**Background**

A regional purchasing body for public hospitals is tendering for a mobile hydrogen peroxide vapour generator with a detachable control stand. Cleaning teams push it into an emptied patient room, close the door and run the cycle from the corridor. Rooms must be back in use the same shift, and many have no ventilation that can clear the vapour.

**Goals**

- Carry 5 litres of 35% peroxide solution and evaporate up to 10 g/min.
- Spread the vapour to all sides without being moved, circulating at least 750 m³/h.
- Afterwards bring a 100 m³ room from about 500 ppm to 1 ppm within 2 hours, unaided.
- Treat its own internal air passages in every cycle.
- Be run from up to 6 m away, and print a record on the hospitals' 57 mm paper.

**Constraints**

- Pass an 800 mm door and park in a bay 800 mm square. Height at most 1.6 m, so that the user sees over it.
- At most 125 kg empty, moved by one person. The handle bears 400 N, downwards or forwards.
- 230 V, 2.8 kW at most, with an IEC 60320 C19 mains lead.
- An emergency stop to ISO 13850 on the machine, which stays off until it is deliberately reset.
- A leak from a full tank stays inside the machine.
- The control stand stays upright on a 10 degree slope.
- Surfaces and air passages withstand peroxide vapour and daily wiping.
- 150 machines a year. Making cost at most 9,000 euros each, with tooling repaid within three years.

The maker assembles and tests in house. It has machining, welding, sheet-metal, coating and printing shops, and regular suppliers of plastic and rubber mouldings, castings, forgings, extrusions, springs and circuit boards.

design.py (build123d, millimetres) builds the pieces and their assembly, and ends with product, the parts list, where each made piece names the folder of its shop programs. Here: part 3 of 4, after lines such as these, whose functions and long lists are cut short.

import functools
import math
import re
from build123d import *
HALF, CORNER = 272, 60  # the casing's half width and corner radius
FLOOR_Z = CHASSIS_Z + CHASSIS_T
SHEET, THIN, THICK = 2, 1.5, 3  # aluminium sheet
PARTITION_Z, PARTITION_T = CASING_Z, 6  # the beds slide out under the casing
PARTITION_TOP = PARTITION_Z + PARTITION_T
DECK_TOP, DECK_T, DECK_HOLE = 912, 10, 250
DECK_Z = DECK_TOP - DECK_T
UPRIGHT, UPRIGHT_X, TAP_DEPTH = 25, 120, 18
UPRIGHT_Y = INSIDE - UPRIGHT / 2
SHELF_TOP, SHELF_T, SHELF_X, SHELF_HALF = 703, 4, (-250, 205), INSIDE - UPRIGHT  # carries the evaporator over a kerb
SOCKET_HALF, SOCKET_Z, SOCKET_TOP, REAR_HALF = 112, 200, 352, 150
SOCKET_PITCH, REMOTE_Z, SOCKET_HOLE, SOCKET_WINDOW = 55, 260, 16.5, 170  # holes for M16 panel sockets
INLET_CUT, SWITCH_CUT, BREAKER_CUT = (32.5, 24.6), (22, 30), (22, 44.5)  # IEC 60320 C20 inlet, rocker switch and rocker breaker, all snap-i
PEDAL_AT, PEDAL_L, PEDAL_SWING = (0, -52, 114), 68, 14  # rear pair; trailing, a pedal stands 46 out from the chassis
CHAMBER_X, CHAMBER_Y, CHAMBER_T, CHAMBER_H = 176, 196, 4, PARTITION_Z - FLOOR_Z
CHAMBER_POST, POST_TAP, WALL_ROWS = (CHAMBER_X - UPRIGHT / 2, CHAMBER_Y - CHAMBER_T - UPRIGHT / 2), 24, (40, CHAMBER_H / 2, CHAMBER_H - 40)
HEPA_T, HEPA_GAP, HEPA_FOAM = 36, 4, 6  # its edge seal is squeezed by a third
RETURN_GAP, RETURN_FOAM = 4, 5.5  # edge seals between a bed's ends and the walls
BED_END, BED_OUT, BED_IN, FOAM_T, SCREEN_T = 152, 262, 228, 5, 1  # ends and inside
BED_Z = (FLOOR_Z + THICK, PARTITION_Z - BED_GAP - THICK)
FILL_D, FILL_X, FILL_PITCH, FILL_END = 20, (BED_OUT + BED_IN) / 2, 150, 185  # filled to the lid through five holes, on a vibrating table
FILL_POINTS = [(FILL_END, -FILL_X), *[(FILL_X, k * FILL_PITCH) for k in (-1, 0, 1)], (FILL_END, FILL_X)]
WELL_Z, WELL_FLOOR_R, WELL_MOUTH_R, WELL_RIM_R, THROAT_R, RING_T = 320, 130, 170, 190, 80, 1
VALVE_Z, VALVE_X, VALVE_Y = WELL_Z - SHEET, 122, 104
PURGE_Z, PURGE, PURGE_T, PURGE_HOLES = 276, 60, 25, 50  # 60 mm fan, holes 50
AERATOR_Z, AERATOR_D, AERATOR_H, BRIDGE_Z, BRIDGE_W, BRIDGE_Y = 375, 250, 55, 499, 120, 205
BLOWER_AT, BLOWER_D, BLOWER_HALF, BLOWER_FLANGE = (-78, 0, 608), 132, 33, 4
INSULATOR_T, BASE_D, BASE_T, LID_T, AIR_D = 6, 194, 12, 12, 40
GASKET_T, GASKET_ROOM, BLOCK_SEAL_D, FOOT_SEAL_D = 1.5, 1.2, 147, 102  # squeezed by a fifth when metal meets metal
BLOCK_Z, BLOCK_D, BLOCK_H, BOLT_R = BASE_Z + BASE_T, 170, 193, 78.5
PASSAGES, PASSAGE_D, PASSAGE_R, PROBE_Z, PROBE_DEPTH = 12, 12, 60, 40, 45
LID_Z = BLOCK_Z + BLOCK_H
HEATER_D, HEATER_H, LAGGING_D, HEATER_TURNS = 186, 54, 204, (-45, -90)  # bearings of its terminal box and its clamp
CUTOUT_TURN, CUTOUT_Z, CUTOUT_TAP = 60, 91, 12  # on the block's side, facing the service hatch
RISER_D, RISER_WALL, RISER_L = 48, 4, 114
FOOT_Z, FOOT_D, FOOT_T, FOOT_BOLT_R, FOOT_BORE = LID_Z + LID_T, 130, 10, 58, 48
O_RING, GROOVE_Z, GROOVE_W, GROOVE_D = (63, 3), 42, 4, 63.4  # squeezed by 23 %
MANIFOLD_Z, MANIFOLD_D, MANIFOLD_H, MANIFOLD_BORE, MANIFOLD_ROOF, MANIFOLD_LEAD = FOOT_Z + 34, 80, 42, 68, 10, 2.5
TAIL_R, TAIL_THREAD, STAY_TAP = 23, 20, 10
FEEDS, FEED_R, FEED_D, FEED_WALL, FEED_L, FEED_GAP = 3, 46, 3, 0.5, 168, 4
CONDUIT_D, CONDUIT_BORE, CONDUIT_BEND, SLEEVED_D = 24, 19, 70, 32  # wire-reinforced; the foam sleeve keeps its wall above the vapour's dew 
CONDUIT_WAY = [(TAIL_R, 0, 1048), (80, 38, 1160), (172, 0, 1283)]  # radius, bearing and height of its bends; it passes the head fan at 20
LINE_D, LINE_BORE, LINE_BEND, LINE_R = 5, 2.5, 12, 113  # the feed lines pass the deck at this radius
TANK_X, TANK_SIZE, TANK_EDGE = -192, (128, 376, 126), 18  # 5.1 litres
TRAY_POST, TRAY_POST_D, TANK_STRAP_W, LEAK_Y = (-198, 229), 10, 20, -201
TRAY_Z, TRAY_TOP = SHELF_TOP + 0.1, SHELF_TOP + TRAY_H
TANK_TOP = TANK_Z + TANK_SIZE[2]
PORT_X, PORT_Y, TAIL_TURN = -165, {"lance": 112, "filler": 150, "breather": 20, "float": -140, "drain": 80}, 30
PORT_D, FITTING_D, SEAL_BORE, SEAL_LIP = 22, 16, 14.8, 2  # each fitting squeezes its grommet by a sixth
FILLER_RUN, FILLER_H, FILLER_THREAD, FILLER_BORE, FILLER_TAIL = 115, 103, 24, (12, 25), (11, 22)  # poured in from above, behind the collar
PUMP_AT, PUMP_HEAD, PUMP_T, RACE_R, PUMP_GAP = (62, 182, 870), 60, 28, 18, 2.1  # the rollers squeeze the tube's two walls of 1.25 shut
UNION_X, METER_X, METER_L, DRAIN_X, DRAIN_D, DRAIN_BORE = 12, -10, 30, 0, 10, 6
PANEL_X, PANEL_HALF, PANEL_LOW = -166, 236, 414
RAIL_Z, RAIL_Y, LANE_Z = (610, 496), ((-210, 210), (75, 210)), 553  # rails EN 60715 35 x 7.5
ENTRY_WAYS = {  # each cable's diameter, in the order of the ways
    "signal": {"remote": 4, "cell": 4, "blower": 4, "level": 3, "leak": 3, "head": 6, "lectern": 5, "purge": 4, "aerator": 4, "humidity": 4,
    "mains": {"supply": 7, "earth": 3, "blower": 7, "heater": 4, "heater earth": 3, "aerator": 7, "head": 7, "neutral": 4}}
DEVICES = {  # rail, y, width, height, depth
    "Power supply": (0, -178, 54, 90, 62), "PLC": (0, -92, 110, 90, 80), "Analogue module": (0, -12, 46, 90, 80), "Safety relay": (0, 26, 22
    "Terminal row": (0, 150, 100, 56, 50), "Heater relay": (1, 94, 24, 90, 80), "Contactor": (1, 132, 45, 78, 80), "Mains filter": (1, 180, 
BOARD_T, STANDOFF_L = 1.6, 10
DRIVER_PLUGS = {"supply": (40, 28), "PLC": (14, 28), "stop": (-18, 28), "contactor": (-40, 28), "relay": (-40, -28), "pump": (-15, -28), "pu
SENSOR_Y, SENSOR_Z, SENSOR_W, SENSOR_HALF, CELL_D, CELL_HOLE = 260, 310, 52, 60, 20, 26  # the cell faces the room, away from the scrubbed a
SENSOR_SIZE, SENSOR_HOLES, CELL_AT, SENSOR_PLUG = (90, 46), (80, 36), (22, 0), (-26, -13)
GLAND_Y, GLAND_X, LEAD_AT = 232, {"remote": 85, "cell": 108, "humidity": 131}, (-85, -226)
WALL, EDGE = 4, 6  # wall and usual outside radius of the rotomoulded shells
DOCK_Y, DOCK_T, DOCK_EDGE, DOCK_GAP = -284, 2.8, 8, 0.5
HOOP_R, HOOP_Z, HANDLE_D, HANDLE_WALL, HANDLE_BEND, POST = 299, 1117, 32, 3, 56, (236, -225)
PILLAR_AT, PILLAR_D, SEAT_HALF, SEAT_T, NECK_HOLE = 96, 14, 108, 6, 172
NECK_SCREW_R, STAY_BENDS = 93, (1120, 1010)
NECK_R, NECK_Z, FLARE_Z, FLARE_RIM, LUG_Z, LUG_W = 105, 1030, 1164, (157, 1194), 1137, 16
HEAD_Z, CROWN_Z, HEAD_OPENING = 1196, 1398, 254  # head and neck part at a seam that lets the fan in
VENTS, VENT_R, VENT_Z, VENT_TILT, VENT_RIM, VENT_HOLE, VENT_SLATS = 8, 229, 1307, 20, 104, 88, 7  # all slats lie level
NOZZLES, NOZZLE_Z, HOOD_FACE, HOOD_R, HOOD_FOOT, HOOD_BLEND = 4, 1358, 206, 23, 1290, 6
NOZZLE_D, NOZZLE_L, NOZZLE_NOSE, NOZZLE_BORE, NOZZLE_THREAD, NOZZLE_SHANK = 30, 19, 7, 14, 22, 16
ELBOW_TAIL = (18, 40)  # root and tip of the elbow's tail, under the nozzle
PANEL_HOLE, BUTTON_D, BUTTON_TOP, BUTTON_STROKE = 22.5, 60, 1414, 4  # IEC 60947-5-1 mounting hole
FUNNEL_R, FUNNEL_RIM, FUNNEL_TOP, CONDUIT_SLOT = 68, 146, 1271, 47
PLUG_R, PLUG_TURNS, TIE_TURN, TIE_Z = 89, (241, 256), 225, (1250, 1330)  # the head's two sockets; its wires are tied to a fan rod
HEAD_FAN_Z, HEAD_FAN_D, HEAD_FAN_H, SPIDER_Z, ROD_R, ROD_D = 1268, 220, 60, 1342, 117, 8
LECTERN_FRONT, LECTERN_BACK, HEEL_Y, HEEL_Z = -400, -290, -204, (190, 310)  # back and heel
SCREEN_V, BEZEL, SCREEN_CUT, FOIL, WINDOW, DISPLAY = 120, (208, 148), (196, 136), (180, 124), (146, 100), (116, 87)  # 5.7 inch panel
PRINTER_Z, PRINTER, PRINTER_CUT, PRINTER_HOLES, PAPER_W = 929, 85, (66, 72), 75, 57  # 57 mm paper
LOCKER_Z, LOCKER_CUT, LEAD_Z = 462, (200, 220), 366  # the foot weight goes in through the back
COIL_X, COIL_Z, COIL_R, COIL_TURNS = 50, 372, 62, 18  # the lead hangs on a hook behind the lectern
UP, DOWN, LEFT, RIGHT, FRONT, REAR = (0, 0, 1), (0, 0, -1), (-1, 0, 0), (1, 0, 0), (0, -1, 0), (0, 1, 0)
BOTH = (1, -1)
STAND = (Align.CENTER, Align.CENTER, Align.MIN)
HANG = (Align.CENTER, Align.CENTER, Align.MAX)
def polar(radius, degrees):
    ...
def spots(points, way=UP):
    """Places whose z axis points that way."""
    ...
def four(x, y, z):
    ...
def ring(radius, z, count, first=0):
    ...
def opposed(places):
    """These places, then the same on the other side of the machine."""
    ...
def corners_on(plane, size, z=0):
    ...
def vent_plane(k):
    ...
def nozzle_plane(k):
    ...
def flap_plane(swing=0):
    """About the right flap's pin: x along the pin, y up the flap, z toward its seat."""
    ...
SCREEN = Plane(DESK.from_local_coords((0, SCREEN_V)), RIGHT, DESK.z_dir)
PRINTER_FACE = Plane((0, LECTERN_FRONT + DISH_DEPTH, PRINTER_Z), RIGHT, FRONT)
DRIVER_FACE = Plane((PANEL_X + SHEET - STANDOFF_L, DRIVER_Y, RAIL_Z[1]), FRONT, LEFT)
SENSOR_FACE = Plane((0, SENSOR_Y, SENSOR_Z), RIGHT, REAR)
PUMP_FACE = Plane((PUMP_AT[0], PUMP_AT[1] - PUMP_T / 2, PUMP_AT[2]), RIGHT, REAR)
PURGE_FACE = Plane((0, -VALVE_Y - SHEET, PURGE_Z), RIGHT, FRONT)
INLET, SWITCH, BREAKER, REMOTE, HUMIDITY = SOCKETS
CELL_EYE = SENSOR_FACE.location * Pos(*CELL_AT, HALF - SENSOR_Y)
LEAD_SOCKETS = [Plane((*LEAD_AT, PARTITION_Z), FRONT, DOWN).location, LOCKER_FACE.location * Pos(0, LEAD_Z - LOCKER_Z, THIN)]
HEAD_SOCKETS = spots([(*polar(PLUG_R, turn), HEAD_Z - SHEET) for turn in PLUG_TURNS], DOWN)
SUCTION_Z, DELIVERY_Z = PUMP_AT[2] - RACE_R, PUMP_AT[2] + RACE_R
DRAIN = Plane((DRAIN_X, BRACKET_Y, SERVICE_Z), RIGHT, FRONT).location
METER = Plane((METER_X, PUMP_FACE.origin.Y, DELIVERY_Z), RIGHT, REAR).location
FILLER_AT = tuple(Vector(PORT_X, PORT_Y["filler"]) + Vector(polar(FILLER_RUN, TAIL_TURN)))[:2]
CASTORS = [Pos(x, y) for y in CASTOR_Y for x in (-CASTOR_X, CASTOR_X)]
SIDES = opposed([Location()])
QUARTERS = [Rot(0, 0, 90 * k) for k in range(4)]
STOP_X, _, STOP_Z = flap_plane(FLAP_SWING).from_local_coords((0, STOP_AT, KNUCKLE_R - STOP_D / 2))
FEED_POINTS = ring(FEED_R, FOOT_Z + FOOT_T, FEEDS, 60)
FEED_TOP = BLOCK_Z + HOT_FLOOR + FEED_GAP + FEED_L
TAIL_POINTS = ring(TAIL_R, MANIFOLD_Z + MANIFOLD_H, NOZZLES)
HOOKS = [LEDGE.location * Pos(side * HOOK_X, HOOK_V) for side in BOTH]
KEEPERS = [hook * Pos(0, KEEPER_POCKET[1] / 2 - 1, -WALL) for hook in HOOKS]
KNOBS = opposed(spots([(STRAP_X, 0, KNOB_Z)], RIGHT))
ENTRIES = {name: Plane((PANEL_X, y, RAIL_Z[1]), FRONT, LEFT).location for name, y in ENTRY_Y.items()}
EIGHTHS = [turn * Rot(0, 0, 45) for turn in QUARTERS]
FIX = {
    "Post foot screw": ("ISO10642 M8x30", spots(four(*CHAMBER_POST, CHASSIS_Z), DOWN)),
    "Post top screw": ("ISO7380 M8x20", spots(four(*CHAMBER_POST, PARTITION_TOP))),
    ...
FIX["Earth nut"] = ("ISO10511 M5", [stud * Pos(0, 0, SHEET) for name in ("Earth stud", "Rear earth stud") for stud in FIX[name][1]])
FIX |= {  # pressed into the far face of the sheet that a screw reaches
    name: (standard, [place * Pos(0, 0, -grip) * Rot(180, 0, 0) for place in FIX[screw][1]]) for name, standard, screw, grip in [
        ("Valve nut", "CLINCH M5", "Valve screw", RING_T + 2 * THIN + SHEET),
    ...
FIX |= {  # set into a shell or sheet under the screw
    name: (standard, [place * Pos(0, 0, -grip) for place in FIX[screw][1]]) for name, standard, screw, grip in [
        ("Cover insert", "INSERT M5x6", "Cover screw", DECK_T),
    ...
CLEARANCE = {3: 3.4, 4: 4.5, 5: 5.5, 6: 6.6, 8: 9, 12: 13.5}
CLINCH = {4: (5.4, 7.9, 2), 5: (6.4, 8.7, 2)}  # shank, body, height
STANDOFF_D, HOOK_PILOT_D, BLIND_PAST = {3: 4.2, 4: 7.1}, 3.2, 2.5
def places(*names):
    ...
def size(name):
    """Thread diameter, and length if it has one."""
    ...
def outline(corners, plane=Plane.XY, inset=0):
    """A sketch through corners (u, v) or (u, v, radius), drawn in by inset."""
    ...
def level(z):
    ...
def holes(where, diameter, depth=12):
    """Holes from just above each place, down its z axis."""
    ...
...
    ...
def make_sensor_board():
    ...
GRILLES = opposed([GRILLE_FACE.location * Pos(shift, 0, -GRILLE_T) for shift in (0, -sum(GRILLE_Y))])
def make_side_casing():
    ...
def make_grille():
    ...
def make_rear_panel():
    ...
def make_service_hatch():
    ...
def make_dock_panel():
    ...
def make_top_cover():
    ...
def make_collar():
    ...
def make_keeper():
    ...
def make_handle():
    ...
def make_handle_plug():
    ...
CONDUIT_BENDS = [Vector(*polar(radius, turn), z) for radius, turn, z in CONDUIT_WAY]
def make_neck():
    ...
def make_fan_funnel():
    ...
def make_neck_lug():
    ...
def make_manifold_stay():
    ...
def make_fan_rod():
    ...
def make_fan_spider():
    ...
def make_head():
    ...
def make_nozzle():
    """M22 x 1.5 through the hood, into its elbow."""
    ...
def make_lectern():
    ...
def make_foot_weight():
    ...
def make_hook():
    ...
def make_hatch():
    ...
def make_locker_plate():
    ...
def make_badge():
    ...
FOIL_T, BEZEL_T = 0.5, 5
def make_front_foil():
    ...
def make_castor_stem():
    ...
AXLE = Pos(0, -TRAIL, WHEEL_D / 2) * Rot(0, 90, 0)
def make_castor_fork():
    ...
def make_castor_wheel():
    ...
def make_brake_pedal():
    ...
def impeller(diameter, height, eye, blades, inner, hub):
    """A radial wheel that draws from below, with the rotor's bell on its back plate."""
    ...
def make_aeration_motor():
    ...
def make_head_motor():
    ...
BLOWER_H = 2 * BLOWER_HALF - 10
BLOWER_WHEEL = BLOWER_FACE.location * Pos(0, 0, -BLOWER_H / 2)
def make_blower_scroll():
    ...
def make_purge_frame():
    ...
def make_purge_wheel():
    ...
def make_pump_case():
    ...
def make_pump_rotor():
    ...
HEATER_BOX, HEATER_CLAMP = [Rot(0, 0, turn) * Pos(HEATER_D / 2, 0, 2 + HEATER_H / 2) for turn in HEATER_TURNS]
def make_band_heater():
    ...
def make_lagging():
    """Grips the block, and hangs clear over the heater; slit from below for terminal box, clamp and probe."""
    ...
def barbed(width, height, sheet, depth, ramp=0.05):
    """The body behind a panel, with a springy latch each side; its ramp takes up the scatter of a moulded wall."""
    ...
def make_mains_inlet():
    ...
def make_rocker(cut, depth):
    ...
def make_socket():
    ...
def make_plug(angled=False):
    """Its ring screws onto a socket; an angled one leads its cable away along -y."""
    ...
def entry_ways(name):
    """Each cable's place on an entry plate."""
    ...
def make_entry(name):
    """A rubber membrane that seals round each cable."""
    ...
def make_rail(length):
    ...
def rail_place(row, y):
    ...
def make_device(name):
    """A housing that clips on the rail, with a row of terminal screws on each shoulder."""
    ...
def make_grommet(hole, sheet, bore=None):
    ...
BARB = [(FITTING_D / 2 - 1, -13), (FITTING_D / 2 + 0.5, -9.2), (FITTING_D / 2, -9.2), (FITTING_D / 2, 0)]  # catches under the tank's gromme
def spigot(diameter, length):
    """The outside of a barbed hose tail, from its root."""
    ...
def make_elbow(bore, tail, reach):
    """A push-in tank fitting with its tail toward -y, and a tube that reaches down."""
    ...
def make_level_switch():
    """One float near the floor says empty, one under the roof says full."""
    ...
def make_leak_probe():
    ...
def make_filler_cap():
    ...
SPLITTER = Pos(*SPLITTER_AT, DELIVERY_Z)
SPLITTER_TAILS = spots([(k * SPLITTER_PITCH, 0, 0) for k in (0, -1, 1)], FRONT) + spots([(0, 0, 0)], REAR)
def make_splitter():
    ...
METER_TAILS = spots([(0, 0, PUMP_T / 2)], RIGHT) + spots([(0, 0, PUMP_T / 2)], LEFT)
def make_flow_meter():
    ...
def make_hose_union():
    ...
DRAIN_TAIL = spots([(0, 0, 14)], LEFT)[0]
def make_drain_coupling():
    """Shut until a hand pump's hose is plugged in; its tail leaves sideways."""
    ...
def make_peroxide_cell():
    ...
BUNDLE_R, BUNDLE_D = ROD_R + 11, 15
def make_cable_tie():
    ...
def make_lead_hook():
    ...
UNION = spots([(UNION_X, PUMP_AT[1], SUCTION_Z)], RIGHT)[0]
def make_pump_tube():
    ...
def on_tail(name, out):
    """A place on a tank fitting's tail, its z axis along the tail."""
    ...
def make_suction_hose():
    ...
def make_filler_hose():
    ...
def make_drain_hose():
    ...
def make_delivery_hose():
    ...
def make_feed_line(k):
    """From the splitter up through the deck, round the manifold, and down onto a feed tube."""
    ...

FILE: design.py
LINE_JOINTS = [  # a clip's place, and the hose that it ties
    *[(Pos(x, y, FEED_TOP - 6), f"{line} feed line-1") for (x, y, _), line in zip(FEED_POINTS, ("Rear", "Short", "Front"))],
    *[(SPLITTER * tail * Pos(0, 0, 9), f"{line}-1") for tail, line in zip(SPLITTER_TAILS, ("Rear feed line", "Short feed line", "Front feed line", "Delivery hose"))],
    *[(METER * tail * Pos(0, 0, METER_L / 2 + 3), f"{line}-1") for tail, line in zip(METER_TAILS, ("Pump tube", "Delivery hose"))],
    (UNION * Pos(0, 0, 0.5), "Pump tube-1"), (UNION * Pos(0, 0, -3.5), "Suction hose-1"), (on_tail("lance", 13), "Suction hose-1")]


def conduit(outer, bore, short):
    """From the manifold's tail to the nozzle's elbow, short of each end."""
    ends = [(bend.X, bend.Y, z) for bend, z in ((CONDUIT_BENDS[0], MANIFOLD_Z + MANIFOLD_H + 6 + short), (CONDUIT_BENDS[2], NOZZLE_Z - ELBOW_TAIL[0] - 2 - short))]
    return hose([ends[0], *CONDUIT_BENDS, ends[1]], outer, bore, CONDUIT_BEND)


def make_nozzle_elbow():
    """Screwed to the nozzle through the hood; its tail hangs down."""
    bend, (root, tip) = CONDUIT_WAY[2][0] - HOOD_FACE, ELBOW_TAIL
    with BuildPart() as elbow:
        revolve(outline([(0, -WALL), (14, -WALL), (14, -NOZZLE_SHANK - 5), (11.5, -NOZZLE_SHANK - 5), (11.5, bend - 11.5, 6), (0, bend - 11.5)], Plane.XZ), Axis.Z)
        with Locations(Pos(0, 0, bend) * Rot(90, 0, 0)):
            add(turned([(0, 0), (10.5, 0), (10.5, root), *[(r, root + z) for r, z in spigot(CONDUIT_BORE, tip - root)], (0, tip)]))
            Cylinder(7.5, tip, align=STAND, mode=Mode.SUBTRACT)
        holes([Pos(0, 0, -WALL)], NOZZLE_THREAD, NOZZLE_SHANK - 2)
        holes([Pos(0, 0, -WALL)], 16, 8 - bend - WALL)
    return elbow.part


def make_hose_clip():
    """A worm-drive clip, its screw on the +x side."""
    r = CONDUIT_D / 2
    with BuildPart() as clip:
        annulus(CONDUIT_D + 0.2, CONDUIT_D - 1, 0, 9)
        with Locations((r + 3.6, 0, 4.5)):
            Box(7.6, 12, 9)
            Cylinder(3.4, 11, rotation=(90, 0, 0), align=STAND)
    return clip.part


HOSE_CLIPS = [turn * Pos(TAIL_R, 0, MANIFOLD_Z + MANIFOLD_H + 8) for turn in QUARTERS]
HOSE_CLIPS += [turn * Pos(CONDUIT_WAY[2][0], 0, NOZZLE_Z - ELBOW_TAIL[1] + 7) * Rot(0, 0, 180) for turn in QUARTERS]
HOSE_CLIPS += [on_tail("filler", 20) * Rot(0, 0, 90), Pos(*FILLER_AT, DECK_TOP + FILLER_END + 8) * Rot(0, 0, 90)]


def make_vent():
    """A round louvre whose ramped spring clips draw it into an 88 mm hole."""
    barrel, eye = VENT_HOLE / 2 - 0.1, 37
    with BuildPart() as vent:
        revolve(outline([(barrel - 2, -22), (barrel, -22), (barrel, -WALL - 6), (barrel + 0.8, -WALL - 1), (barrel + 0.1, -WALL), (barrel, -WALL), (barrel, 0), (VENT_RIM / 2, 0), (VENT_RIM / 2, 4, 2.5), (eye + 4, 7), (eye + 3, 5), (eye, 7), (eye, -2), (barrel - 2, -4)], Plane.XZ), Axis.Z)
        with BuildPart(mode=Mode.PRIVATE) as slats:
            with GridLocations(0, 2 * eye / (VENT_SLATS + 1), 1, VENT_SLATS):
                Box(2 * VENT_RIM, 1.8, 40, rotation=(10, 0, 0))
            revolve(outline([(0, -12), (eye - 4, -12), (eye + 1, -1), (eye + 1, 5), (eye - 11, 9), (eye / 3, 11), (0, 11)], Plane.XZ), Axis.Z, mode=Mode.INTERSECT)
        add(slats)
    return vent.part


BUTTON_Z = CROWN_Z - 0.13  # the crown at the rim of the hole


def make_stop_collar():
    return turned([(0, -16), (11, -16), (11, 0), (14.5, 0), (14.5, 4, 1), (9.05, 4), (9.05, -4 - BUTTON_STROKE), (0, -4 - BUTTON_STROKE)])


def make_stop_knob():
    top, r = BUTTON_TOP - BUTTON_Z, BUTTON_D / 2
    return turned([(0, -4), (9, -4), (9, 4 + BUTTON_STROKE), (15, 4 + BUTTON_STROKE), (r, top - 7, 1.5), (r, top - 2.5, 1.5), (r / 2, top, 60), (0, top)])


def make_stop_contacts():
    with BuildPart() as block:
        annulus(30, 22, -WALL - 13, 12.9)
        with Locations((0, 0, -WALL - 13)):
            Box(30, 40, 26, align=HANG)
    return block.part


def make_touch_panel():
    with BuildPart() as panel:
        barbed(*SCREEN_CUT, WALL, 40, ramp=1)
        with BuildSketch(level(-20)):
            Rectangle(*[side + 10 for side in SCREEN_CUT])
            RectangleRounded(*[side - 0.2 for side in SCREEN_CUT], 4, mode=Mode.SUBTRACT)
            Rectangle(SCREEN_CUT[0] + 20, SCREEN_CUT[1] / 2, mode=Mode.SUBTRACT)
        extrude(amount=20, both=True, mode=Mode.SUBTRACT)
        with BuildSketch():
            RectangleRounded(*BEZEL, 3)
        extrude(amount=BEZEL_T)
        chamfer(panel.edges().group_by(Axis.Z)[-1], 2)
        with Locations((0, 0, BEZEL_T)):
            Box(*DISPLAY, 3, align=HANG, mode=Mode.SUBTRACT)
    return panel.part


def make_display():
    with BuildPart() as display:
        Box(*DISPLAY, 2, align=STAND)
    return display.part


ROLL_AT, ROLL_D, KEY_AT, LID_LATCH = (0, 3, -17), 44, (0, -33, 3), 26


def make_printer():
    with BuildPart() as printer:
        with BuildSketch():
            RectangleRounded(PRINTER_CUT[0] - 0.6, PRINTER_CUT[1] - 0.6, 3)
        extrude(amount=-48)
        with BuildSketch():
            RectangleRounded(PRINTER, PRINTER, 2)
        extrude(amount=3)
        with Locations((0, ROLL_AT[1] + 3, 3)):
            Box(PAPER_W + 1, ROLL_D + 6, 43, align=HANG, mode=Mode.SUBTRACT)
        with Locations((0, LID_LATCH)):
            Box(PAPER_W + 3, 8, 4, align=HANG, mode=Mode.SUBTRACT)
        with Locations((0, ROLL_AT[1] - ROLL_D / 2, 2)):  # tear bar
            Box(PAPER_W + 5, 7, 4, align=STAND)
        holes(corners_on(Plane.XY, (PRINTER_HOLES, PRINTER_HOLES), 3), CLEARANCE[3], 3)
    return printer.part


def make_printer_lid():
    """A clear hood that latches over the paper roll."""
    with BuildPart() as lid:
        for inset, mode in ((0, Mode.ADD), (1.2, Mode.SUBTRACT)):
            with BuildPart(mode=mode) as hood:
                with Locations((0, 9.5, 3)):
                    Box(PAPER_W + 7 - 2 * inset, 49 - 2 * inset, 6 - inset, align=STAND)
                fillet(hood.edges().group_by(Axis.Z)[-1], 3.5 - inset)
        edge = PAPER_W / 2 + 0.4
        for side in BOTH:
            latch = [(edge - 1.2, 8), (edge, 8), (edge, -0.05), (edge + 0.6, -0.5), (edge, -3), (edge - 1.2, -3)]
            extrude(outline([(side * x, z) for x, z in latch], Plane.XZ.offset(-LID_LATCH)), 3.5, both=True)
    return lid.part


def make_feed_key():
    with BuildPart() as key:
        with BuildSketch():
            Ellipse(8, 4.5)
        extrude(amount=1.5)
    return key.part


def make_thumb_screw():
    with BuildPart() as knob:
        revolve(outline([(0, -12), (3, -12), (3, 0), (6, 0), (6, 5), (12, 6), (12, 14, 2), (0, 14)], Plane.XZ), Axis.Z)
        with Locations((0, 0, 10)), PolarLocations(13.5, 8):
            Cylinder(3, 12, mode=Mode.SUBTRACT)
    return knob.part


@functools.cache
def make_standard(standard):
    """A standard part, simply, to its sizes."""
    kind, sizes = standard.split()
    d, length = [float(n) for n in re.findall(r"[\d.]+", sizes) * 2][:2]
    r = d / 2
    if kind == "ORING":
        return Part() + Torus(r + length / 2, length / 2)
    shank = [(0, -length), (r - 0.5, -length), (r, 0.5 - length), (r, 0)]
    section, socket, hexagon = {
        "ISO7380": lambda: (shank + [((0.95 if d < 6 else 0.875) * d, 0), ((0.95 if d < 6 else 0.875) * d, 0.08 * d), (0.75 * d, 0.35 * d), (0.38 * d, 0.55 * d), (0, 0.55 * d)], 0.6 * d, None),
        "ISO4762": lambda: (shank + [(0.75 * d + 0.5, 0), (0.75 * d + 0.5, d, 0.4), (0, d)], d - 1, None),
        "ISO10642": lambda: (shank[:3] + [(r, -0.62 * d), (1.12 * d, 0), (0, 0)], 0.625 * d, None),
        "TAPPING": lambda: ([(0, -length), (0.4, -length), (r, 0.8 * d - length), (r, 0), (0.95 * d, 0), (0.95 * d, 0.8 * d, 0.3 * d), (0, 0.8 * d)], 0.5 * d, None),
        "ISO4017": lambda: (shank + [(0, 0)], None, (18, 7.5)),
        "ISO10511": lambda: ([(r, 0), (r + 1, 0), (r + 1, 1.25 * d), (r, 1.25 * d)], None, (d + 3, 0.85 * d)),
        "ISO7089": lambda: ([(r + 0.5, 0), (d, 0), (d, 2.5), (r + 0.5, 2.5)], None, None),
        "CLINCH": lambda: ([(r, -0.9), (CLINCH[d][0] / 2, -0.9), (CLINCH[d][0] / 2, 0), (CLINCH[d][1] / 2, 0), (CLINCH[d][1] / 2, CLINCH[d][2]), (r, CLINCH[d][2])], None, None),
        "INSERT": lambda: ([(r, -length), (r + 0.5, -length), (r + 0.5, 0), (r, 0)], None, None),
        "STANDOFF": lambda: ([(r, 0), (STANDOFF_D[d] / 2, 0), (STANDOFF_D[d] / 2, length), (r, length)], None, None),
        "STUD": lambda: ([(0, 0), (r, 0), (r, length), (0, length)], None, None),
        "FOOT": lambda: ([(0, -length), (r - 1.6, -length), (r, 0), (0, 0)], None, None),
        "GLAND": lambda: ([(0.44 * d - 2, -8), (r, -8), (r, 3.5), (0.4 * d + 1.2, 3.5), (0.4 * d + 1.2, 5.5), (0.56 * d + 1.65, 5.5), (0.56 * d + 1.65, 0.75 * d + 8), (0.4 * d + 1.2, 0.75 * d + 13), (0.44 * d - 2, 0.75 * d + 13)], None, (d + 3, 3.5)),
    }[kind]()
    with BuildPart() as piece:
        revolve(outline(section, Plane.XZ), Axis.Z)
        if hexagon:
            with BuildSketch():
                RegularPolygon(hexagon[0] / 2, 6, major_radius=False)
                if section[0][0]:
                    Circle(section[0][0], mode=Mode.SUBTRACT)
            extrude(amount=hexagon[1])
        if socket:
            with BuildSketch(level(section[-1][1])):
                RegularPolygon(socket / 2, 6, major_radius=False)
            extrude(amount=-0.35 * d, mode=Mode.SUBTRACT)
    return piece.part


def fixed(name):
    return [place * make_standard(FIX[name][0]) for place in places(name)]


def copies(piece, where):
    return [place * piece for place in where]


# ======== Wiring ========
def terminal(name, edge, along=0, deep=40):
    """A point on a rail device's upper (1) or lower (-1) face."""
    row, y, _, height, _ = DEVICES[name]
    return PANEL_X - deep, y + along, RAIL_Z[row] + edge * height / 2


def lead(d, colour, *points, body="frame"):
    """A cable from corner to corner, its bends of three and a half diameters."""
    points, through = [Vector(point) for point, before in zip(points, (None, *points)) if point != before], []
    for k, (a, b) in enumerate(zip(points, points[1:])):
        way = (b - a).normalized()
        ease = way * min(3.5 * d, (b - a).length / 2)
        for point in (a + ease if k else a, b - ease if k < len(points) - 2 else b):
            if not through or (point - Vector(through[-1][1])).length > 0.5:
                through.append([body, [round(v, 1) for v in point], [round(v, 3) for v in way]])
    return {"d": d, "finish": f"{colour} rubber", "through": through}


def jumper(d, colour, a, b, lane=LANE_Z):
    """From one terminal to another, along a lane between or beside the rails."""
    return lead(d, colour, a, (*a[:2], lane), (*b[:2], lane), b)


def outward(colour, start, entry, cable, out, *way, lane=LANE_Z):
    """From a terminal along a lane to the cable's way in an entry plate, through it as far as x = out, and on."""
    _, y, z = (ENTRIES[entry] * entry_ways(entry)[cable]).position
    x, first = (PANEL_X - 30, [start, (PANEL_X - 30, *start[1:])]) if start[0] > PANEL_X - 20 else (start[0], [start])
    path = [*first, (x, start[1], lane), (x, y, lane), (x, y, z), (out, y, z)]
    for point in way:
        path.append(tuple(before if value is None else value for before, value in zip(path[-1], point)))
    return lead(ENTRY_WAYS[entry][cable], colour, *path)


def driver_pin(plug):
    return tuple(DRIVER_FACE.from_local_coords((*DRIVER_PLUGS[plug], BOARD_T + 4)))

def lectern_lead():
    """7.5 m between two plugs, coiled in three layers on its hook."""
    near, far = [socket * Pos(0, -26, 19.5) for socket in LEAD_SOCKETS]
    through, layer = [["frame", list(near.position), RIGHT]], 4 * COIL_TURNS / 3
    for k in range(4 * COIL_TURNS - 1):
        (x, z), (dx, dz) = polar(COIL_R + 5 * (k // layer), 90 - 90 * k), polar(1, -90 * k)
        y = -CHAMBER_Y - 8 - 27 * (1 - abs(k / layer % 2 - 1))
        through.append(["frame", [round(v, 1) for v in (COIL_X + x, y, COIL_Z + 6.5 - COIL_R + z)], [round(dx), 0, round(dz)]])
    return {"d": 5, "finish": "black rubber", "through": through + [["lectern", list(far.position), UP]]}


def wiring():
    """In a way, None keeps the coordinate of the point before."""
    mains, purge, earthed = [tuple(places(name)[k].position)[:2] for name, k in (("Mains gland", 0), ("Signal gland", 3), ("Signal gland", 4))]
    hot, cut, low, high = BLOCK_Z + 2 + HEATER_H / 2, BLOCK_Z + CUTOUT_Z, RAIL_Z[1] - 55, RAIL_Z[0] + 54
    on_box = lambda out, along: tuple((Pos(0, 0, BLOCK_Z) * HEATER_BOX * Pos(20 + out, along)).position)
    on_cutout = lambda out, up: (*polar(BLOCK_D / 2 + 12 + out, CUTOUT_TURN), cut + up)
    on_rod = lambda out, side, z: tuple((Rot(0, 0, TIE_TURN) * Pos(BUNDLE_R + out, side, z)).position)
    in_head = lambda k, z: (*polar(PLUG_R, PLUG_TURNS[k]), z)
    up_the_neck = lambda k: [(-88 + 14 * k, -130, 690), (-88 + 14 * k, -130, 730), *[(*polar(radius, PLUG_TURNS[k]), z) for radius, z in ((112, 860), (112, 965), (70, 1000), (70, 1050), (PLUG_R, 1105))], in_head(k, HEAD_Z - 44)]
    up_the_rod = lambda k, out, side: [in_head(k, HEAD_Z + 18), in_head(k, HEAD_Z + 36), on_rod(out, side + 14, HEAD_Z + 34), on_rod(out, side, TIE_Z[0] - 6), on_rod(out, side, SPIDER_Z + 28)]
    to_the_rear = lambda k, y, x: [(None, None, 442 + 6 * k), (None, y, None), (x, None, None)]
    to_the_pump = lambda k: [*to_the_rear(k, GLAND_Y + 6, 150 + 6 * k), (None, 195, 490)]
    to_a_gland = lambda k, name: to_the_rear(k, GLAND_Y, GLAND_X[name])
    bond = lambda x, way, *on: lead(3, "green", *[(PANEL_X + x, 205 + out * way[1], 664 + out * way[2]) for out in (2.5, 20)], *on)
    analogue = lambda along, deep: terminal("Analogue module", -1, along, deep)
    panel_plug = [tuple(SCREEN.from_local_coords(point)) for point in ((0, -45, -100), (0, -45, -40), (30, -45, -40), (30, -45, -75))]
    sensor_plug = SENSOR_FACE.from_local_coords((*SENSOR_PLUG, BOARD_T + 3))
    return [
        # Mains in
        lead(6, "black", (-SOCKET_PITCH, HALF - 25, SOCKET_Z), (-SOCKET_PITCH, 222, SOCKET_Z), (0, 222, SOCKET_Z - 8), (0, HALF - 25, SOCKET_Z - 8)),
        lead(6, "black", (0, HALF - 25, SOCKET_Z + 8), (0, 210, SOCKET_Z + 8), (SOCKET_PITCH, 210, SOCKET_Z - 12), (SOCKET_PITCH, HALF - 35, SOCKET_Z - 12)),
        outward("black", terminal("Mains filter", 1, 0, 44), "mains", "supply", -125, (None, 190, None), (*mains, None), (None, None, 340), (-20, 212, 300), (-20, 212, 235),
                (SOCKET_PITCH, 210, SOCKET_Z + 12), (SOCKET_PITCH, HALF - 35, SOCKET_Z + 12)),
        *[core for colour, deep in (("brown", 0), ("blue", 5)) for core in (
            jumper(3, colour, terminal("Mains filter", -1, 0, 40 + deep), terminal("Contactor", -1, 10, 40 + deep), low),
            lead(3, colour, terminal("Mains filter", -1, 12, 50 + deep), *[(PANEL_X - 50 - deep, y, z) for y, z in ((192, low), (70, low), (70, LANE_Z - 7), (-192, LANE_Z - 7))], terminal("Power supply", -1, -14, 50 + deep - 8)),
            jumper(3, colour, terminal("Contactor", 1, 10, 26 + deep), terminal("Terminal row", -1, 14, 26 + deep), LANE_Z + 10),
            jumper(3, colour, terminal("Terminal row", 1, -30, 26 + deep), terminal("Fan fuses", 1, 0, 26 + deep), high))],
        jumper(3, "green", terminal("Terminal row", 1, -20, 18), terminal("Fan fuses", 1, 10, 18), high),
        jumper(3, "brown", terminal("Terminal row", -1, -42, 20), terminal("Heater relay", 1, 5, 20)),
        # Earth
        lead(3, "green", (-SOCKET_PITCH, HALF - 25, SOCKET_Z - 7), (-SOCKET_PITCH, 232, SOCKET_Z - 7), (-25, 228, FLOOR_Z + 11), (-25, 247.5, FLOOR_Z + 11)),
        lead(3, "green", (-22.5, 250, FLOOR_Z + 11), (25, 250, FLOOR_Z + 11), (25, 226, FLOOR_Z + 2)),
        outward("green", terminal("Terminal row", -1, 35, 34), "mains", "earth", -134, (None, 190, None), (*earthed, None), (None, None, 200), (-60, 250, FLOOR_Z + 11), (-27.5, 250, FLOOR_Z + 11), lane=LANE_Z + 7),
        lead(3, "green", terminal("Terminal row", -1, 45, 12), (PANEL_X - 12, 195, LANE_Z + 2.5)),
        bond(10, REAR, (-100, 228, 660), (0, 228, 660), (0, 263, 660), (0, 263, 622.5)),
        bond(14, DOWN, (-100, 220, 644), (141, 220, 644), (141, 261, 650), (141, 261, 622.5)),
        bond(10, FRONT, (PANEL_X + 10, -226, 664), (-141, -261, 660), (-141, -261, 622.5)),
        bond(14, FRONT, (PANEL_X + 18, -150, 672), (-100, -175, 680), (-100, -175, DECK_Z - 2), (-100, -211, DECK_Z - 2)),
        lead(3, "green", (-96, -215, DECK_Z - 2), (-86, -200, DECK_Z - 14), (-82, -78, DECK_Z - 14), (-82, -78, 1000), (-66, -30, 1010), (-66, -30, NECK_Z + 11), (2.5 - NECK_SCREW_R, 0, NECK_Z + 11)),
        # Heater
        outward("white", terminal("Heater relay", -1, -5, 34), "mains", "heater", -112, (None, 90, None), (130, 130, 600), (None, None, cut + 5), on_cutout(30, 5), on_cutout(0, 5), lane=low),
        lead(4, "white", on_cutout(0, -5), on_cutout(22, -5), (125, 70, cut - 5), (125, -70, cut - 5), on_box(24, 10), on_box(0, 10)),
        outward("white", terminal("Terminal row", -1, 0, 24), "mains", "neutral", -104, (None, 100, None), (-80, 110, 530), (140, 110, 590), (140, -140, 590), (112, -130, 700), on_box(28, 0), on_box(0, 0), lane=LANE_Z + 4),
        outward("green", terminal("Terminal row", -1, 28, 30), "mains", "heater earth", -118, (None, 96, None), (-80, 104, 536), (134, 104, 596), (134, -146, 596), (100, -136, 700), on_box(28, -10), on_box(0, -10), lane=LANE_Z - 4),
        # Fans: mains from their fuses, set point and tachometer in a cable apart
        outward("black", terminal("Fan fuses", -1, -18, 40), "mains", "aerator", -68.7),
        outward("black", terminal("Fan fuses", -1, 0, 32), "mains", "blower", -136, (None, 110, None), (BLOWER_AT[0] + 12, 110, BLOWER_AT[2]), (None, BLOWER_H / 2 + 24, None)),
        outward("black", terminal("Fan fuses", -1, 18, 46), "mains", "head", -112, (None, 5, 466), (None, -118, None), *up_the_neck(1)),
        lead(7, "black", *up_the_rod(1, -3.4, 0), (0, -60, SPIDER_Z + 9), (0, -5, SPIDER_Z + 9), (0, -5, SPIDER_Z)),
        outward("grey", analogue(-18, 60), "signal", "aerator", -55.8),
        outward("grey", analogue(-18, 24), "signal", "blower", -127, (None, 84, None), (BLOWER_AT[0] - 12, 96, BLOWER_AT[2]), (None, BLOWER_H / 2 + 24, None)),
        # Stop circuit
        outward("yellow", terminal("Safety relay", -1, -5, 62), "signal", "head", -122, (-110, -116, 580), *up_the_neck(0)),
        lead(4, "grey", *up_the_rod(0, 2.6, -3), (-45, 0, SPIDER_Z + 9), (-6, 4, SPIDER_Z + 9), (-6, 4, SPIDER_Z)),
        lead(5, "yellow", *up_the_rod(0, 2.8, 2.6), (-50, 0, SPIDER_Z + 28), (-15, 0, SPIDER_Z + 28)),
        jumper(4, "grey", terminal("Safety relay", 1, -5, 50), terminal("Analogue module", 1, 0, 50), high),
        jumper(4, "grey", terminal("Safety relay", 1, 5, 30), terminal("PLC", 1, 30, 30), high),
        jumper(4, "yellow", terminal("Safety relay", -1, -5, 13.5), driver_pin("stop"), LANE_Z + 4),
        jumper(4, "yellow", terminal("Safety relay", -1, 5, 16), terminal("Contactor", 1, -4, 16), LANE_Z + 2),
        # 24 V
        jumper(4, "black", terminal("Power supply", 1, 14), terminal("PLC", 1, -25), high),
        jumper(4, "black", terminal("Power supply", -1, 0, 13.5), driver_pin("supply")),
        jumper(4, "grey", terminal("PLC", 1, 48, 20), terminal("Analogue module", 1, -16, 20), high),
        jumper(4, "grey", terminal("PLC", -1, -40, 13.5), driver_pin("PLC"), LANE_Z - 2),
        jumper(4, "black", driver_pin("contactor"), terminal("Contactor", 1, -12, 13.5), LANE_Z - 7),
        jumper(4, "black", driver_pin("relay"), terminal("Heater relay", -1, 0, 13.5), low),
        outward("black", driver_pin("purge"), "signal", "purge", -146, (*purge, None), (None, None, 330), (-60, -119, PURGE_Z), (-PURGE / 2, None, None), lane=low + 4),
        outward("black", driver_pin("pump"), "signal", "pump", -142, *to_the_pump(0), (None, None, PUMP_AT[2]), (None, 130, None), (PUMP_AT[0] + 18.5, None, None), lane=low + 10),
        # Sensors
        outward("grey", terminal("PLC", -1, 20, 46), "signal", "encoder", -142, *to_the_pump(1), (None, None, PUMP_AT[2]), (None, 108, None), (PUMP_AT[0] + 18.5, None, None)),
        outward("grey", terminal("PLC", -1, 10, 40), "signal", "flow", -136, *to_the_pump(2), (None, None, DECK_Z - 6), (90, 216, None), (20, None, None), (METER_X, None, DELIVERY_Z - 6), (None, PUMP_AT[1] + 8, None)),
        outward("grey", analogue(-6, 30), "signal", "block", -130, (-100, -150, 620), (100, -160, 670), (145, -150, 690), (145, -140, BLOCK_Z + PROBE_Z), (None, 0, None), (BLOCK_D / 2 + 25, None, None)),
        outward("grey", analogue(6, 24), "signal", "cell", -150, *to_a_gland(1, "cell"), (None, None, 365), (sensor_plug.X, sensor_plug.Y, 365), tuple(sensor_plug + Vector(0, 0, 8))),
        outward("grey", analogue(18, 52), "signal", "humidity", -150, *to_a_gland(2, "humidity"), (None, None, 300), (90, 204, 275), (-SOCKET_PITCH, 204, REMOTE_Z), (None, HALF - 45, None)),
        outward("grey", terminal("PLC", -1, 30, 24), "signal", "level", -140, (-98, -150, 640), (None, None, 875), (PORT_X, PORT_Y["float"], None), (None, None, TANK_TOP + SEAL_LIP + 12)),
        outward("grey", terminal("PLC", -1, 0, 24), "signal", "leak", -146, (-98, LEAK_Y, 640), (None, None, 825), (TRAY_POST[0], None, None), (None, None, TRAY_TOP + THIN + 10)),
        # Remote socket and lectern
        outward("grey", terminal("PLC", -1, 46, 34), "signal", "remote", -150, *to_a_gland(0, "remote"), (None, None, 300), (SOCKET_PITCH, 225, REMOTE_Z), (None, HALF - 20, None)),
        outward("black", terminal("PLC", -1, -12, 56), "signal", "lectern", -130, (None, -190, None), (*LEAD_AT, None), (None, None, PARTITION_Z + 20)),
        lectern_lead(),
        lead(5, "black", (0, LECTERN_BACK + THIN - 20, LEAD_Z), (0, -340, LEAD_Z), (110, -340, 430), (110, -340, 780), panel_plug[0], panel_plug[1], body="lectern"),
        lead(4, "grey", panel_plug[2], panel_plug[3], (20, -320, PRINTER_Z), (20, PRINTER_FACE.origin.Y + 48, PRINTER_Z), body="lectern"),
    ]


def each(name, count=None):
    return [f"{name}-{k + 1}" for k in range(count or len(places(name)))]


def put(names, way=UP, travel=60, **more):
    return {"put": [names] if isinstance(names, str) else names, "from": list(way), "travel": travel, **more}


def drive_in(*names):
    """Steps for fasteners, each along its own axis; those that point one way go together."""
    steps = []
    for name in names:
        ways, sign = {}, -1 if FIX[name][0].split()[0] in ("STANDOFF", "STUD", "FOOT") else 1
        for copy, place in zip(each(name), places(name)):
            ways.setdefault(tuple(round(sign * v, 4) for v in place.z_axis.direction), []).append(copy)
        steps += [put(together, way, size(name)[-1] + 6) for way, together in ways.items()]
    return steps


def reach_in(name, aside):
    """Steps for screws that are brought in from the side, diagonally or along x, and then driven."""
    return [by_path(copy, place.z_axis.direction * (size(name)[1] + 24), [math.copysign(v, at) for v, at in zip(aside, place.position)]) for copy, place in zip(each(name), places(name))]


def group(name, steps, way=UP, travel=300, **more):
    return [{"group": name, "steps": steps}, put("@" + name, way, travel, **more)]


def by_path(names, *moves):
    return {"put": [names] if isinstance(names, str) else names, "path": [list(move) for move in moves]}


def threaded(*names):
    return [{"put": [name], "in_place": "threaded"} for name in names]


def thread(male, d, pitch, start, end):
    return {"male": male, "d": d, "pitch": pitch, "from": list(start), "to": list(end)}


if __name__ == "__main__":
    FLAPS = opposed([flap_plane().location])
    FILTERS = opposed([Pos(CHAMBER_X, 0, FLOOR_Z + HEPA_GAP)])
    RETURNS = opposed([Pos(BED_END + 2 + SCREEN_T / 2, side * (CHAMBER_Y + RETURN_GAP)) * Rot(0, 0, 90 - 90 * side) for side in BOTH])
    BED_LIDS = opposed([Pos(0, 0, FLOOR_Z), Pos(0, 0, BED_Z[1])])
    NOZZLE_PLACES = [nozzle_plane(k).location for k in range(NOZZLES)]
    ON_BLOCK, ON_CROWN = Pos(0, 0, BLOCK_Z), Pos(0, 0, BUTTON_Z)
    BULKHEADS = [(REMOTE, SHEET), (HUMIDITY, SHEET), (DRAIN, SHEET), *zip(LEAD_SOCKETS, (PARTITION_T, THIN)), *zip(HEAD_SOCKETS, (SHEET, SHEET))]
    assembly = Compound(children=[
        Location() * make_chassis(),  # Chassis-1
        *copies(make_castor_stem(), CASTORS),  # Castor stem
        *copies(make_castor_fork(), CASTORS),  # Castor fork
        *copies(make_castor_wheel(), [castor * AXLE for castor in CASTORS]),  # Castor wheel
        *copies(make_brake_pedal(), [castor * Pos(PEDAL_AT) for castor in CASTORS[2:]]),  # Brake pedal
        *copies(make_chamber_post(), [Pos(point) for point in four(*CHAMBER_POST, FLOOR_Z)]),  # Chamber post
        *copies(make_chamber_wall(), SIDES),  # Chamber wall
        Location() * make_socket_plate(),  # Socket plate-1
        INLET * make_mains_inlet(),  # Mains inlet-1
        SWITCH * make_rocker(SWITCH_CUT, 25),  # Main switch-1
        BREAKER * make_rocker(BREAKER_CUT, 35),  # Breaker-1
        REMOTE * make_socket(),  # Remote socket-1
        HUMIDITY * turned([(0, -45), (7, -45), (7, -14), (8, -14), (8, 0), (10, 0), (10, 3), (7, 3), (7, 24, 3), (0, 24)]),  # Humidity probe-1
        *copies(sleeve(21, 16, -4, 0), [place * Pos(0, 0, -wall) for place, wall in BULKHEADS]),  # Bulkhead nut
        *copies(make_socket(), LEAD_SOCKETS),  # Lead socket
        *copies(make_plug(angled=True), LEAD_SOCKETS),  # Lead plug
        Plane((COIL_X, -CHAMBER_Y, COIL_Z), RIGHT, FRONT).location * make_lead_hook(),  # Lead hook-1
        Location() * make_partition(),  # Partition-1
        Location() * make_well(),  # Well-1
        Location() * make_valve_body(),  # Valve body-1
        Location() * make_valve_seat(),  # Valve seat-1
        *copies(make_flap(), FLAPS),  # Flap
        *copies(make_flap_pin(), [flap * Rot(0, 90, 0) for flap in FLAPS]),  # Flap pin
        *copies(make_flap_bush(), BUSHES),  # Flap bush
        *copies(make_stop_rod(), spots([(side * STOP_X, -VALVE_Y, STOP_Z) for side in BOTH], REAR)),  # Stop rod
        PURGE_FACE.location * make_purge_frame(),  # Purge fan frame-1
        PURGE_FACE.location * make_purge_wheel(),  # Purge fan wheel-1
        Location() * make_inlet_ring(),  # Inlet ring-1
        Pos(0, 0, AERATOR_Z) * make_aeration_motor(),  # Aeration motor-1
        Pos(0, 0, AERATOR_Z) * impeller(AERATOR_D, AERATOR_H, 2 * THROAT_R + 6, 7, 170, 100),  # Aeration impeller-1
        Location() * make_fan_bridge(),  # Fan bridge-1
        *copies(make_hepa_filter(), FILTERS),  # HEPA filter
        *copies(make_hepa_seal(), FILTERS),  # HEPA seal
        *copies(make_bed_lid(), BED_LIDS),  # Bed lid
        *copies(make_outer_screen(), SIDES),  # Outer screen
        *copies(make_inner_screen(), SIDES),  # Inner screen
        *copies(make_carbon(), SIDES),  # Carbon fill
        *copies(sleeve(FILL_D + 0.8, 0, 0, THICK), [lid * Pos(point) for lid in BED_LIDS for point in FILL_POINTS]),  # Fill plug
        *copies(make_bed_boss(), KNOBS),  # Bed boss
        *copies(make_bed_seal(), opposed([Pos(0, 0, BED_Z[1] + THICK)])),  # Bed seal
        *copies(make_edge_seal(), RETURNS),  # Edge seal
        *copies(make_bed_face(), SIDES),  # Bed face
        *copies(make_strap(), SIDES),  # Strap
        *copies(make_thumb_screw(), [knob * Pos(0, 0, SHEET) for knob in KNOBS]),  # Thumb screw
        *copies(make_upright(), [Pos(point) for point in four(UPRIGHT_X, UPRIGHT_Y, PARTITION_TOP)]),  # Upright
        Location() * make_electrical_panel(),  # Electrical panel-1
        rail_place(0, sum(RAIL_Y[0]) / 2) * make_rail(RAIL_Y[0][1] - RAIL_Y[0][0]),  # Long rail-1
        rail_place(1, sum(RAIL_Y[1]) / 2) * make_rail(RAIL_Y[1][1] - RAIL_Y[1][0]),  # Short rail-1
        rail_place(*DEVICES["Power supply"][:2]) * make_device("Power supply"),  # Power supply-1
        rail_place(*DEVICES["PLC"][:2]) * make_device("PLC"),  # PLC-1
        rail_place(*DEVICES["Analogue module"][:2]) * make_device("Analogue module"),  # Analogue module-1
        rail_place(*DEVICES["Terminal row"][:2]) * make_device("Terminal row"),  # Terminal row-1
        rail_place(*DEVICES["Heater relay"][:2]) * make_device("Heater relay"),  # Heater relay-1
        rail_place(*DEVICES["Contactor"][:2]) * make_device("Contactor"),  # Contactor-1
        rail_place(*DEVICES["Safety relay"][:2]) * make_device("Safety relay"),  # Safety relay-1
        rail_place(*DEVICES["Fan fuses"][:2]) * make_device("Fan fuses"),  # Fan fuses-1
        rail_place(*DEVICES["Mains filter"][:2]) * make_device("Mains filter"),  # Mains filter-1
        ENTRIES["signal"] * make_entry("signal"),  # Signal entry-1
        ENTRIES["mains"] * make_entry("mains"),  # Mains entry-1
        Location() * make_electrical_cover(),  # Electrical cover-1
        Location() * make_cover_tape(),  # Cover seal-1
        DRIVER_FACE.location * make_driver_board(),  # Driver board-1
        Location() * make_shelf(),  # Shelf-1
        Location() * make_sensor_holder(),  # Sensor holder-1
        SENSOR_FACE.location * make_sensor_board(),  # Sensor board-1
        *copies(sleeve(CELL_PIN_D - 0.06, 1.5, -3, BOARD_T), [SENSOR_FACE.location * Pos(CELL_AT) * Pos(pin) for pin in CELL_PINS]),  # Cell socket
        SENSOR_FACE.location * Pos(CELL_AT) * make_peroxide_cell(),  # Peroxide cell-1
        CELL_EYE * make_grommet(CELL_HOLE, SHEET, CELL_D - 0.8),  # Cell grommet-1
        Location() * make_blower_scroll(),  # Blower scroll-1
        BLOWER_WHEEL * impeller(BLOWER_D, BLOWER_H, 104, 24, 112, 64),  # Blower wheel-1
        Location() * make_insulator(),  # Insulator-1
        *copies(make_screw_sleeve("Block screw"), SLEEVES["Block screw"]),  # Block sleeve
        *copies(make_screw_sleeve("Blower screw"), SLEEVES["Blower screw"]),  # Blower sleeve
        Location() * make_base_plate(),  # Base plate-1
        *copies(make_block_gasket(), [Pos(0, 0, z) for z in (BLOCK_Z, LID_Z - GASKET_ROOM)]),  # Block gasket
        ON_BLOCK * make_block(),  # Evaporator block-1
        ON_BLOCK * make_band_heater(),  # Band heater-1
        ON_BLOCK * make_lagging(),  # Lagging-1
        ON_BLOCK * PROBE * turned([(0, 3 - PROBE_DEPTH), (2.4, 3 - PROBE_DEPTH), (2.4, -8), (3, -8), (3, 0), (5, 0), (5, 25), (0, 25)]),  # Block probe-1
        Location() * make_top_plate(),  # Top plate-1
        Pos(0, 0, LID_Z + LID_T - RISER_L) * make_riser(),  # Riser-1
        ON_BLOCK * CUTOUT * turned([(0, -6), (2, -6), (2, 0), (8, 0), (8, 12, 1), (2, 12), (2, 18), (0, 18)]),  # Thermal cutout-1
        Location() * make_manifold_gasket(),  # Manifold gasket-1
        Pos(0, 0, FOOT_Z) * make_manifold_foot(),  # Manifold foot-1
        Pos(0, 0, FOOT_Z + GROOVE_Z) * make_standard("ORING %dx%d" % O_RING),  # Manifold ring-1
        Pos(0, 0, MANIFOLD_Z) * make_manifold(),  # Manifold-1
        *copies(make_manifold_stay(), EIGHTHS),  # Manifold stay
        *copies(turned([(8, -9), (10, -9), (10, 0), (12, 0), (12, 5), *[(r, 5 + z) for r, z in spigot(CONDUIT_BORE, 16)], (8, 21)]), spots(TAIL_POINTS)),  # Hose tail
        *copies(turned([(1.5, -7), (3, -7), (3, 0), (4.5, 0), (4.5, 12), (1.5, 12)]), spots(FEED_POINTS)),  # Feed fitting
        *copies(make_feed_tube(), [Pos(x, y, FEED_TOP - FEED_L) for x, y, _ in FEED_POINTS]),  # Feed tube
        Location() * make_feed_line(0),  # Rear feed line-1
        Location() * make_feed_line(1),  # Short feed line-1
        Location() * make_feed_line(2),  # Front feed line-1
        *copies(sleeve(LINE_D + 0.5, LINE_D - 0.1, 0, 3), [place for place, _ in LINE_JOINTS]),  # Line clip
        SPLITTER * make_splitter(),  # Splitter-1
        Location() * make_drip_tray(),  # Drip tray-1
        *copies(make_tray_post(), [Pos(TRAY_POST[0], side * TRAY_POST[1], SHELF_TOP) for side in BOTH]),  # Tray post
        Location() * make_tank(),  # Tank-1
        Location() * make_tank_strap(),  # Tank strap-1
        LEAK * make_leak_probe(),  # Leak probe-1
        *copies(make_grommet(PORT_D, WALL, SEAL_BORE), TANK_PORTS),  # Tank grommet
        FITTINGS["lance"] * make_elbow(2, FEED_D, TANK_SIZE[2] - WALL - 2),  # Suction lance-1
        FITTINGS["filler"] * make_elbow(FILLER_BORE[0], CONDUIT_BORE, 18),  # Filler elbow-1
        FITTINGS["breather"] * turned([(5, -13), *BARB, (11, 0), (20, 6), (20, 14, 2), (5, 14)]),  # Breather-1
        FITTINGS["float"] * make_level_switch(),  # Level switch-1
        FITTINGS["drain"] * make_elbow(4, DRAIN_BORE, TANK_SIZE[2] - WALL),  # Drain lance-1
        Location() * make_filler_hose(),  # Filler hose-1
        Pos(*FILLER_AT, DECK_TOP) * make_filler_neck(),  # Filler neck-1
        Pos(*FILLER_AT, DECK_TOP) * make_filler_cap(),  # Filler cap-1
        Location() * make_drain_hose(),  # Drain hose-1
        DRAIN * make_drain_coupling(),  # Drain coupling-1
        *copies(sleeve(DRAIN_D + 0.5, DRAIN_D - 0.1, 0, 4), [on_tail("drain", 13), DRAIN * DRAIN_TAIL * Pos(0, 0, 13)]),  # Drain clip
        METER * make_flow_meter(),  # Flow meter-1
        Location() * make_pump_bracket(),  # Pump bracket-1
        PUMP_FACE.location * make_pump_case(),  # Pump case-1
        PUMP_FACE.location * make_pump_rotor(),  # Pump rotor-1
        Location() * make_pump_tube(),  # Pump tube-1
        UNION * make_hose_union(),  # Hose union-1
        Location() * make_suction_hose(),  # Suction hose-1
        Location() * make_delivery_hose(),  # Delivery hose-1
        Location() * make_deck(),  # Deck-1
        *copies(make_neck_pillar(), [Pos(point) for point in four(PILLAR_AT, PILLAR_AT, DECK_TOP)]),  # Neck pillar
        Location() * make_neck_seat(),  # Neck seat-1
        Location() * make_top_cover(),  # Top cover-1
        Location() * make_collar(),  # Collar-1
        *copies(make_keeper(), KEEPERS),  # Keeper
        Location() * make_handle(),  # Handle-1
        *copies(make_handle_plug(), [Pos(side * POST[0], POST[1], DECK_TOP) for side in BOTH]),  # Handle plug
        *copies(make_side_casing(), SIDES),  # Side casing
        *copies(make_grille(), GRILLES),  # Grille
        Location() * make_rear_panel(),  # Rear panel-1
        Location() * make_service_hatch(),  # Service hatch-1
        Location() * make_dock_panel(),  # Dock panel-1
        *copies(sleeve(12, 5.3, DOCK_Y + HALF - 1, -DOCK_T - 1), places("Dock screw")),  # Dock spacer
        *copies(sleeve(10, 5.3, -0.95, 0), places("Dock screw")),  # Dock washer
        Location() * make_neck(),  # Neck-1
        *copies(make_neck_lug(), QUARTERS),  # Neck lug
        Location() * make_fan_funnel(),  # Fan funnel-1
        *copies(make_fan_rod(), spots(ring(ROD_R, HEAD_Z, 4, 45))),  # Fan rod
        Location() * make_fan_spider(),  # Fan spider-1
        Pos(0, 0, HEAD_FAN_Z) * make_head_motor(),  # Head fan motor-1
        Pos(0, 0, HEAD_FAN_Z) * impeller(HEAD_FAN_D, HEAD_FAN_H, 2 * FUNNEL_R + 6, 11, 140, 80),  # Head fan impeller-1
        HEAD_SOCKETS[0] * make_socket(),  # Stop socket-1
        HEAD_SOCKETS[0] * make_plug(),  # Stop plug-1
        HEAD_SOCKETS[1] * make_socket(),  # Fan socket-1
        HEAD_SOCKETS[1] * make_plug(),  # Fan plug-1
        *copies(make_cable_tie(), [Pos(0, 0, z) * Rot(0, 0, TIE_TURN) for z in TIE_Z]),  # Cable tie
        Location() * make_head(),  # Head-1

        *copies(make_vent(), [vent_plane(k).location for k in range(VENTS)]),  # Vent
        *copies(make_nozzle(), NOZZLE_PLACES),  # Nozzle
        *copies(make_nozzle_elbow(), NOZZLE_PLACES),  # Nozzle elbow
        *copies(conduit(CONDUIT_D, CONDUIT_BORE, 0), QUARTERS),  # Conduit
        *copies(conduit(SLEEVED_D, CONDUIT_D - 0.5, 16), QUARTERS),  # Conduit sleeve
        *copies(make_hose_clip(), HOSE_CLIPS),  # Hose clip
        ON_CROWN * make_stop_collar(),  # Stop collar-1
        ON_CROWN * make_stop_knob(),  # Stop knob-1
        ON_CROWN * make_stop_contacts(),  # Stop contacts-1
        Location() * make_lectern(),  # Lectern-1
        *copies(make_hook(), HOOKS),  # Hook
        SCREEN.location * make_touch_panel(),  # Touch panel-1
        SCREEN.location * Pos(0, 0, BEZEL_T - 3) * make_display(),  # Display-1
        SCREEN.location * Pos(0, 0, BEZEL_T) * make_front_foil(),  # Front foil-1
        PRINTER_FACE.location * make_printer(),  # Printer-1
        PRINTER_FACE.location * make_printer_lid(),  # Printer lid-1
        PRINTER_FACE.location * Pos(KEY_AT) * make_feed_key(),  # Feed key-1
        PRINTER_FACE.location * Pos(ROLL_AT) * Rot(0, 90, 0) * sleeve(ROLL_D, 12, -PAPER_W / 2, PAPER_W / 2),  # Paper roll-1
        Location() * make_badge(),  # Badge-1
        *copies(turned([(0, 0), (2, 0), (2, 12), (0, 12)]), [nut * Pos(0, 0, -WALL) for nut in places("Badge nut")]),  # Badge stud
        Location() * make_hatch(),  # Hatch-1
        Location() * make_locker_plate(),  # Locker plate-1
        Location() * make_foot_weight(),  # Foot weight-1
        *fixed("Post foot screw"),  # Post foot screw
        *fixed("Post top screw"),  # Post top screw
        *fixed("Wall screw"),  # Wall screw
        *fixed("Socket plate screw"),  # Socket plate screw
        *fixed("Well screw"),  # Well screw
        *fixed("Valve screw"),  # Valve screw
        *fixed("Stop rod screw"),  # Stop rod screw
        *fixed("Purge fan stud"),  # Purge fan stud
        *fixed("Purge fan nut"),  # Purge fan nut
        *fixed("Aeration fan screw"),  # Aeration fan screw
        *fixed("Bridge screw"),  # Bridge screw
        *fixed("Upright screw"),  # Upright screw
        *fixed("Deck screw"),  # Deck screw
        *fixed("Shelf screw"),  # Shelf screw
        *fixed("Block screw"),  # Block screw
        *fixed("Lid screw"),  # Lid screw
        *fixed("Manifold screw"),  # Manifold screw
        *fixed("Blower screw"),  # Blower screw
        *fixed("Panel screw"),  # Panel screw
        *fixed("Tank screw"),  # Tank screw
        *fixed("Rail screw"),  # Rail screw
        *fixed("Driver board screw"),  # Driver board screw
        *fixed("Sensor board screw"),  # Sensor board screw
        *fixed("Sensor screw"),  # Sensor screw
        *fixed("Bracket screw"),  # Bracket screw
        *fixed("Splitter screw"),  # Splitter screw
        *fixed("Meter screw"),  # Meter screw
        *fixed("Service screw"),  # Service screw
        *fixed("Stay screw"),  # Stay screw
        *fixed("Tray post screw"),  # Tray post screw
        *fixed("Housing screw"),  # Housing screw
        *fixed("Pump screw"),  # Pump screw
        *fixed("Pillar foot screw"),  # Pillar foot screw
        *fixed("Pillar top screw"),  # Pillar top screw
        *fixed("Neck screw"),  # Neck screw
        *fixed("Cover screw"),  # Cover screw
        *fixed("Collar screw"),  # Collar screw
        *fixed("Keeper screw"),  # Keeper screw
        *fixed("Handle washer"),  # Handle washer
        *fixed("Handle bolt"),  # Handle bolt
        *fixed("Casing screw"),  # Casing screw
        *fixed("Dock screw"),  # Dock screw
        *fixed("Rear screw"),  # Rear screw
        *fixed("Rear foot screw"),  # Rear foot screw
        *fixed("Strap screw"),  # Strap screw
        *fixed("Lug screw"),  # Lug screw
        *fixed("Head screw"),  # Head screw
        *fixed("Rod foot screw"),  # Rod foot screw
        *fixed("Rod top screw"),  # Rod top screw
        *fixed("Head fan screw"),  # Head fan screw
        *fixed("Hook screw"),  # Hook screw
        *fixed("Printer screw"),  # Printer screw
        *fixed("Hatch screw"),  # Hatch screw
        *fixed("Weight screw"),  # Weight screw
        *fixed("Badge nut"),  # Badge nut
        *fixed("Earth stud"),  # Earth stud
        *fixed("Rear earth stud"),  # Rear earth stud
        *fixed("Earth screw"),  # Earth screw
        *fixed("Mains gland"),  # Mains gland
        *fixed("Signal gland"),  # Signal gland
        *fixed("Bumper"),  # Bumper
        *fixed("Earth nut"),  # Earth nut
        *fixed("Valve nut"),  # Valve nut
        *fixed("Service nut"),  # Service nut
        *fixed("Rail nut"),  # Rail nut
        *fixed("Sensor nut"),  # Sensor nut
        *fixed("Pump nut"),  # Pump nut
        *fixed("Rear foot nut"),  # Rear foot nut
        *fixed("Lug nut"),  # Lug nut
        *fixed("Cover insert"),  # Cover insert
        *fixed("Collar insert"),  # Collar insert
        *fixed("Head insert"),  # Head insert
        *fixed("Printer insert"),  # Printer insert
        *fixed("Hatch insert"),  # Hatch insert
        *fixed("Driver standoff"),  # Driver standoff
        *fixed("Sensor standoff"),  # Sensor standoff
        *fixed("Housing standoff"),  # Housing standoff
    ])

    GREY, VIOLET, BLACK = "#8f8d8b", "#4f4cb4", "black plastic"
    AL, AL_BAR, STEEL = "aluminium 5052-H32", "aluminium 6061-T6", "stainless steel 304"
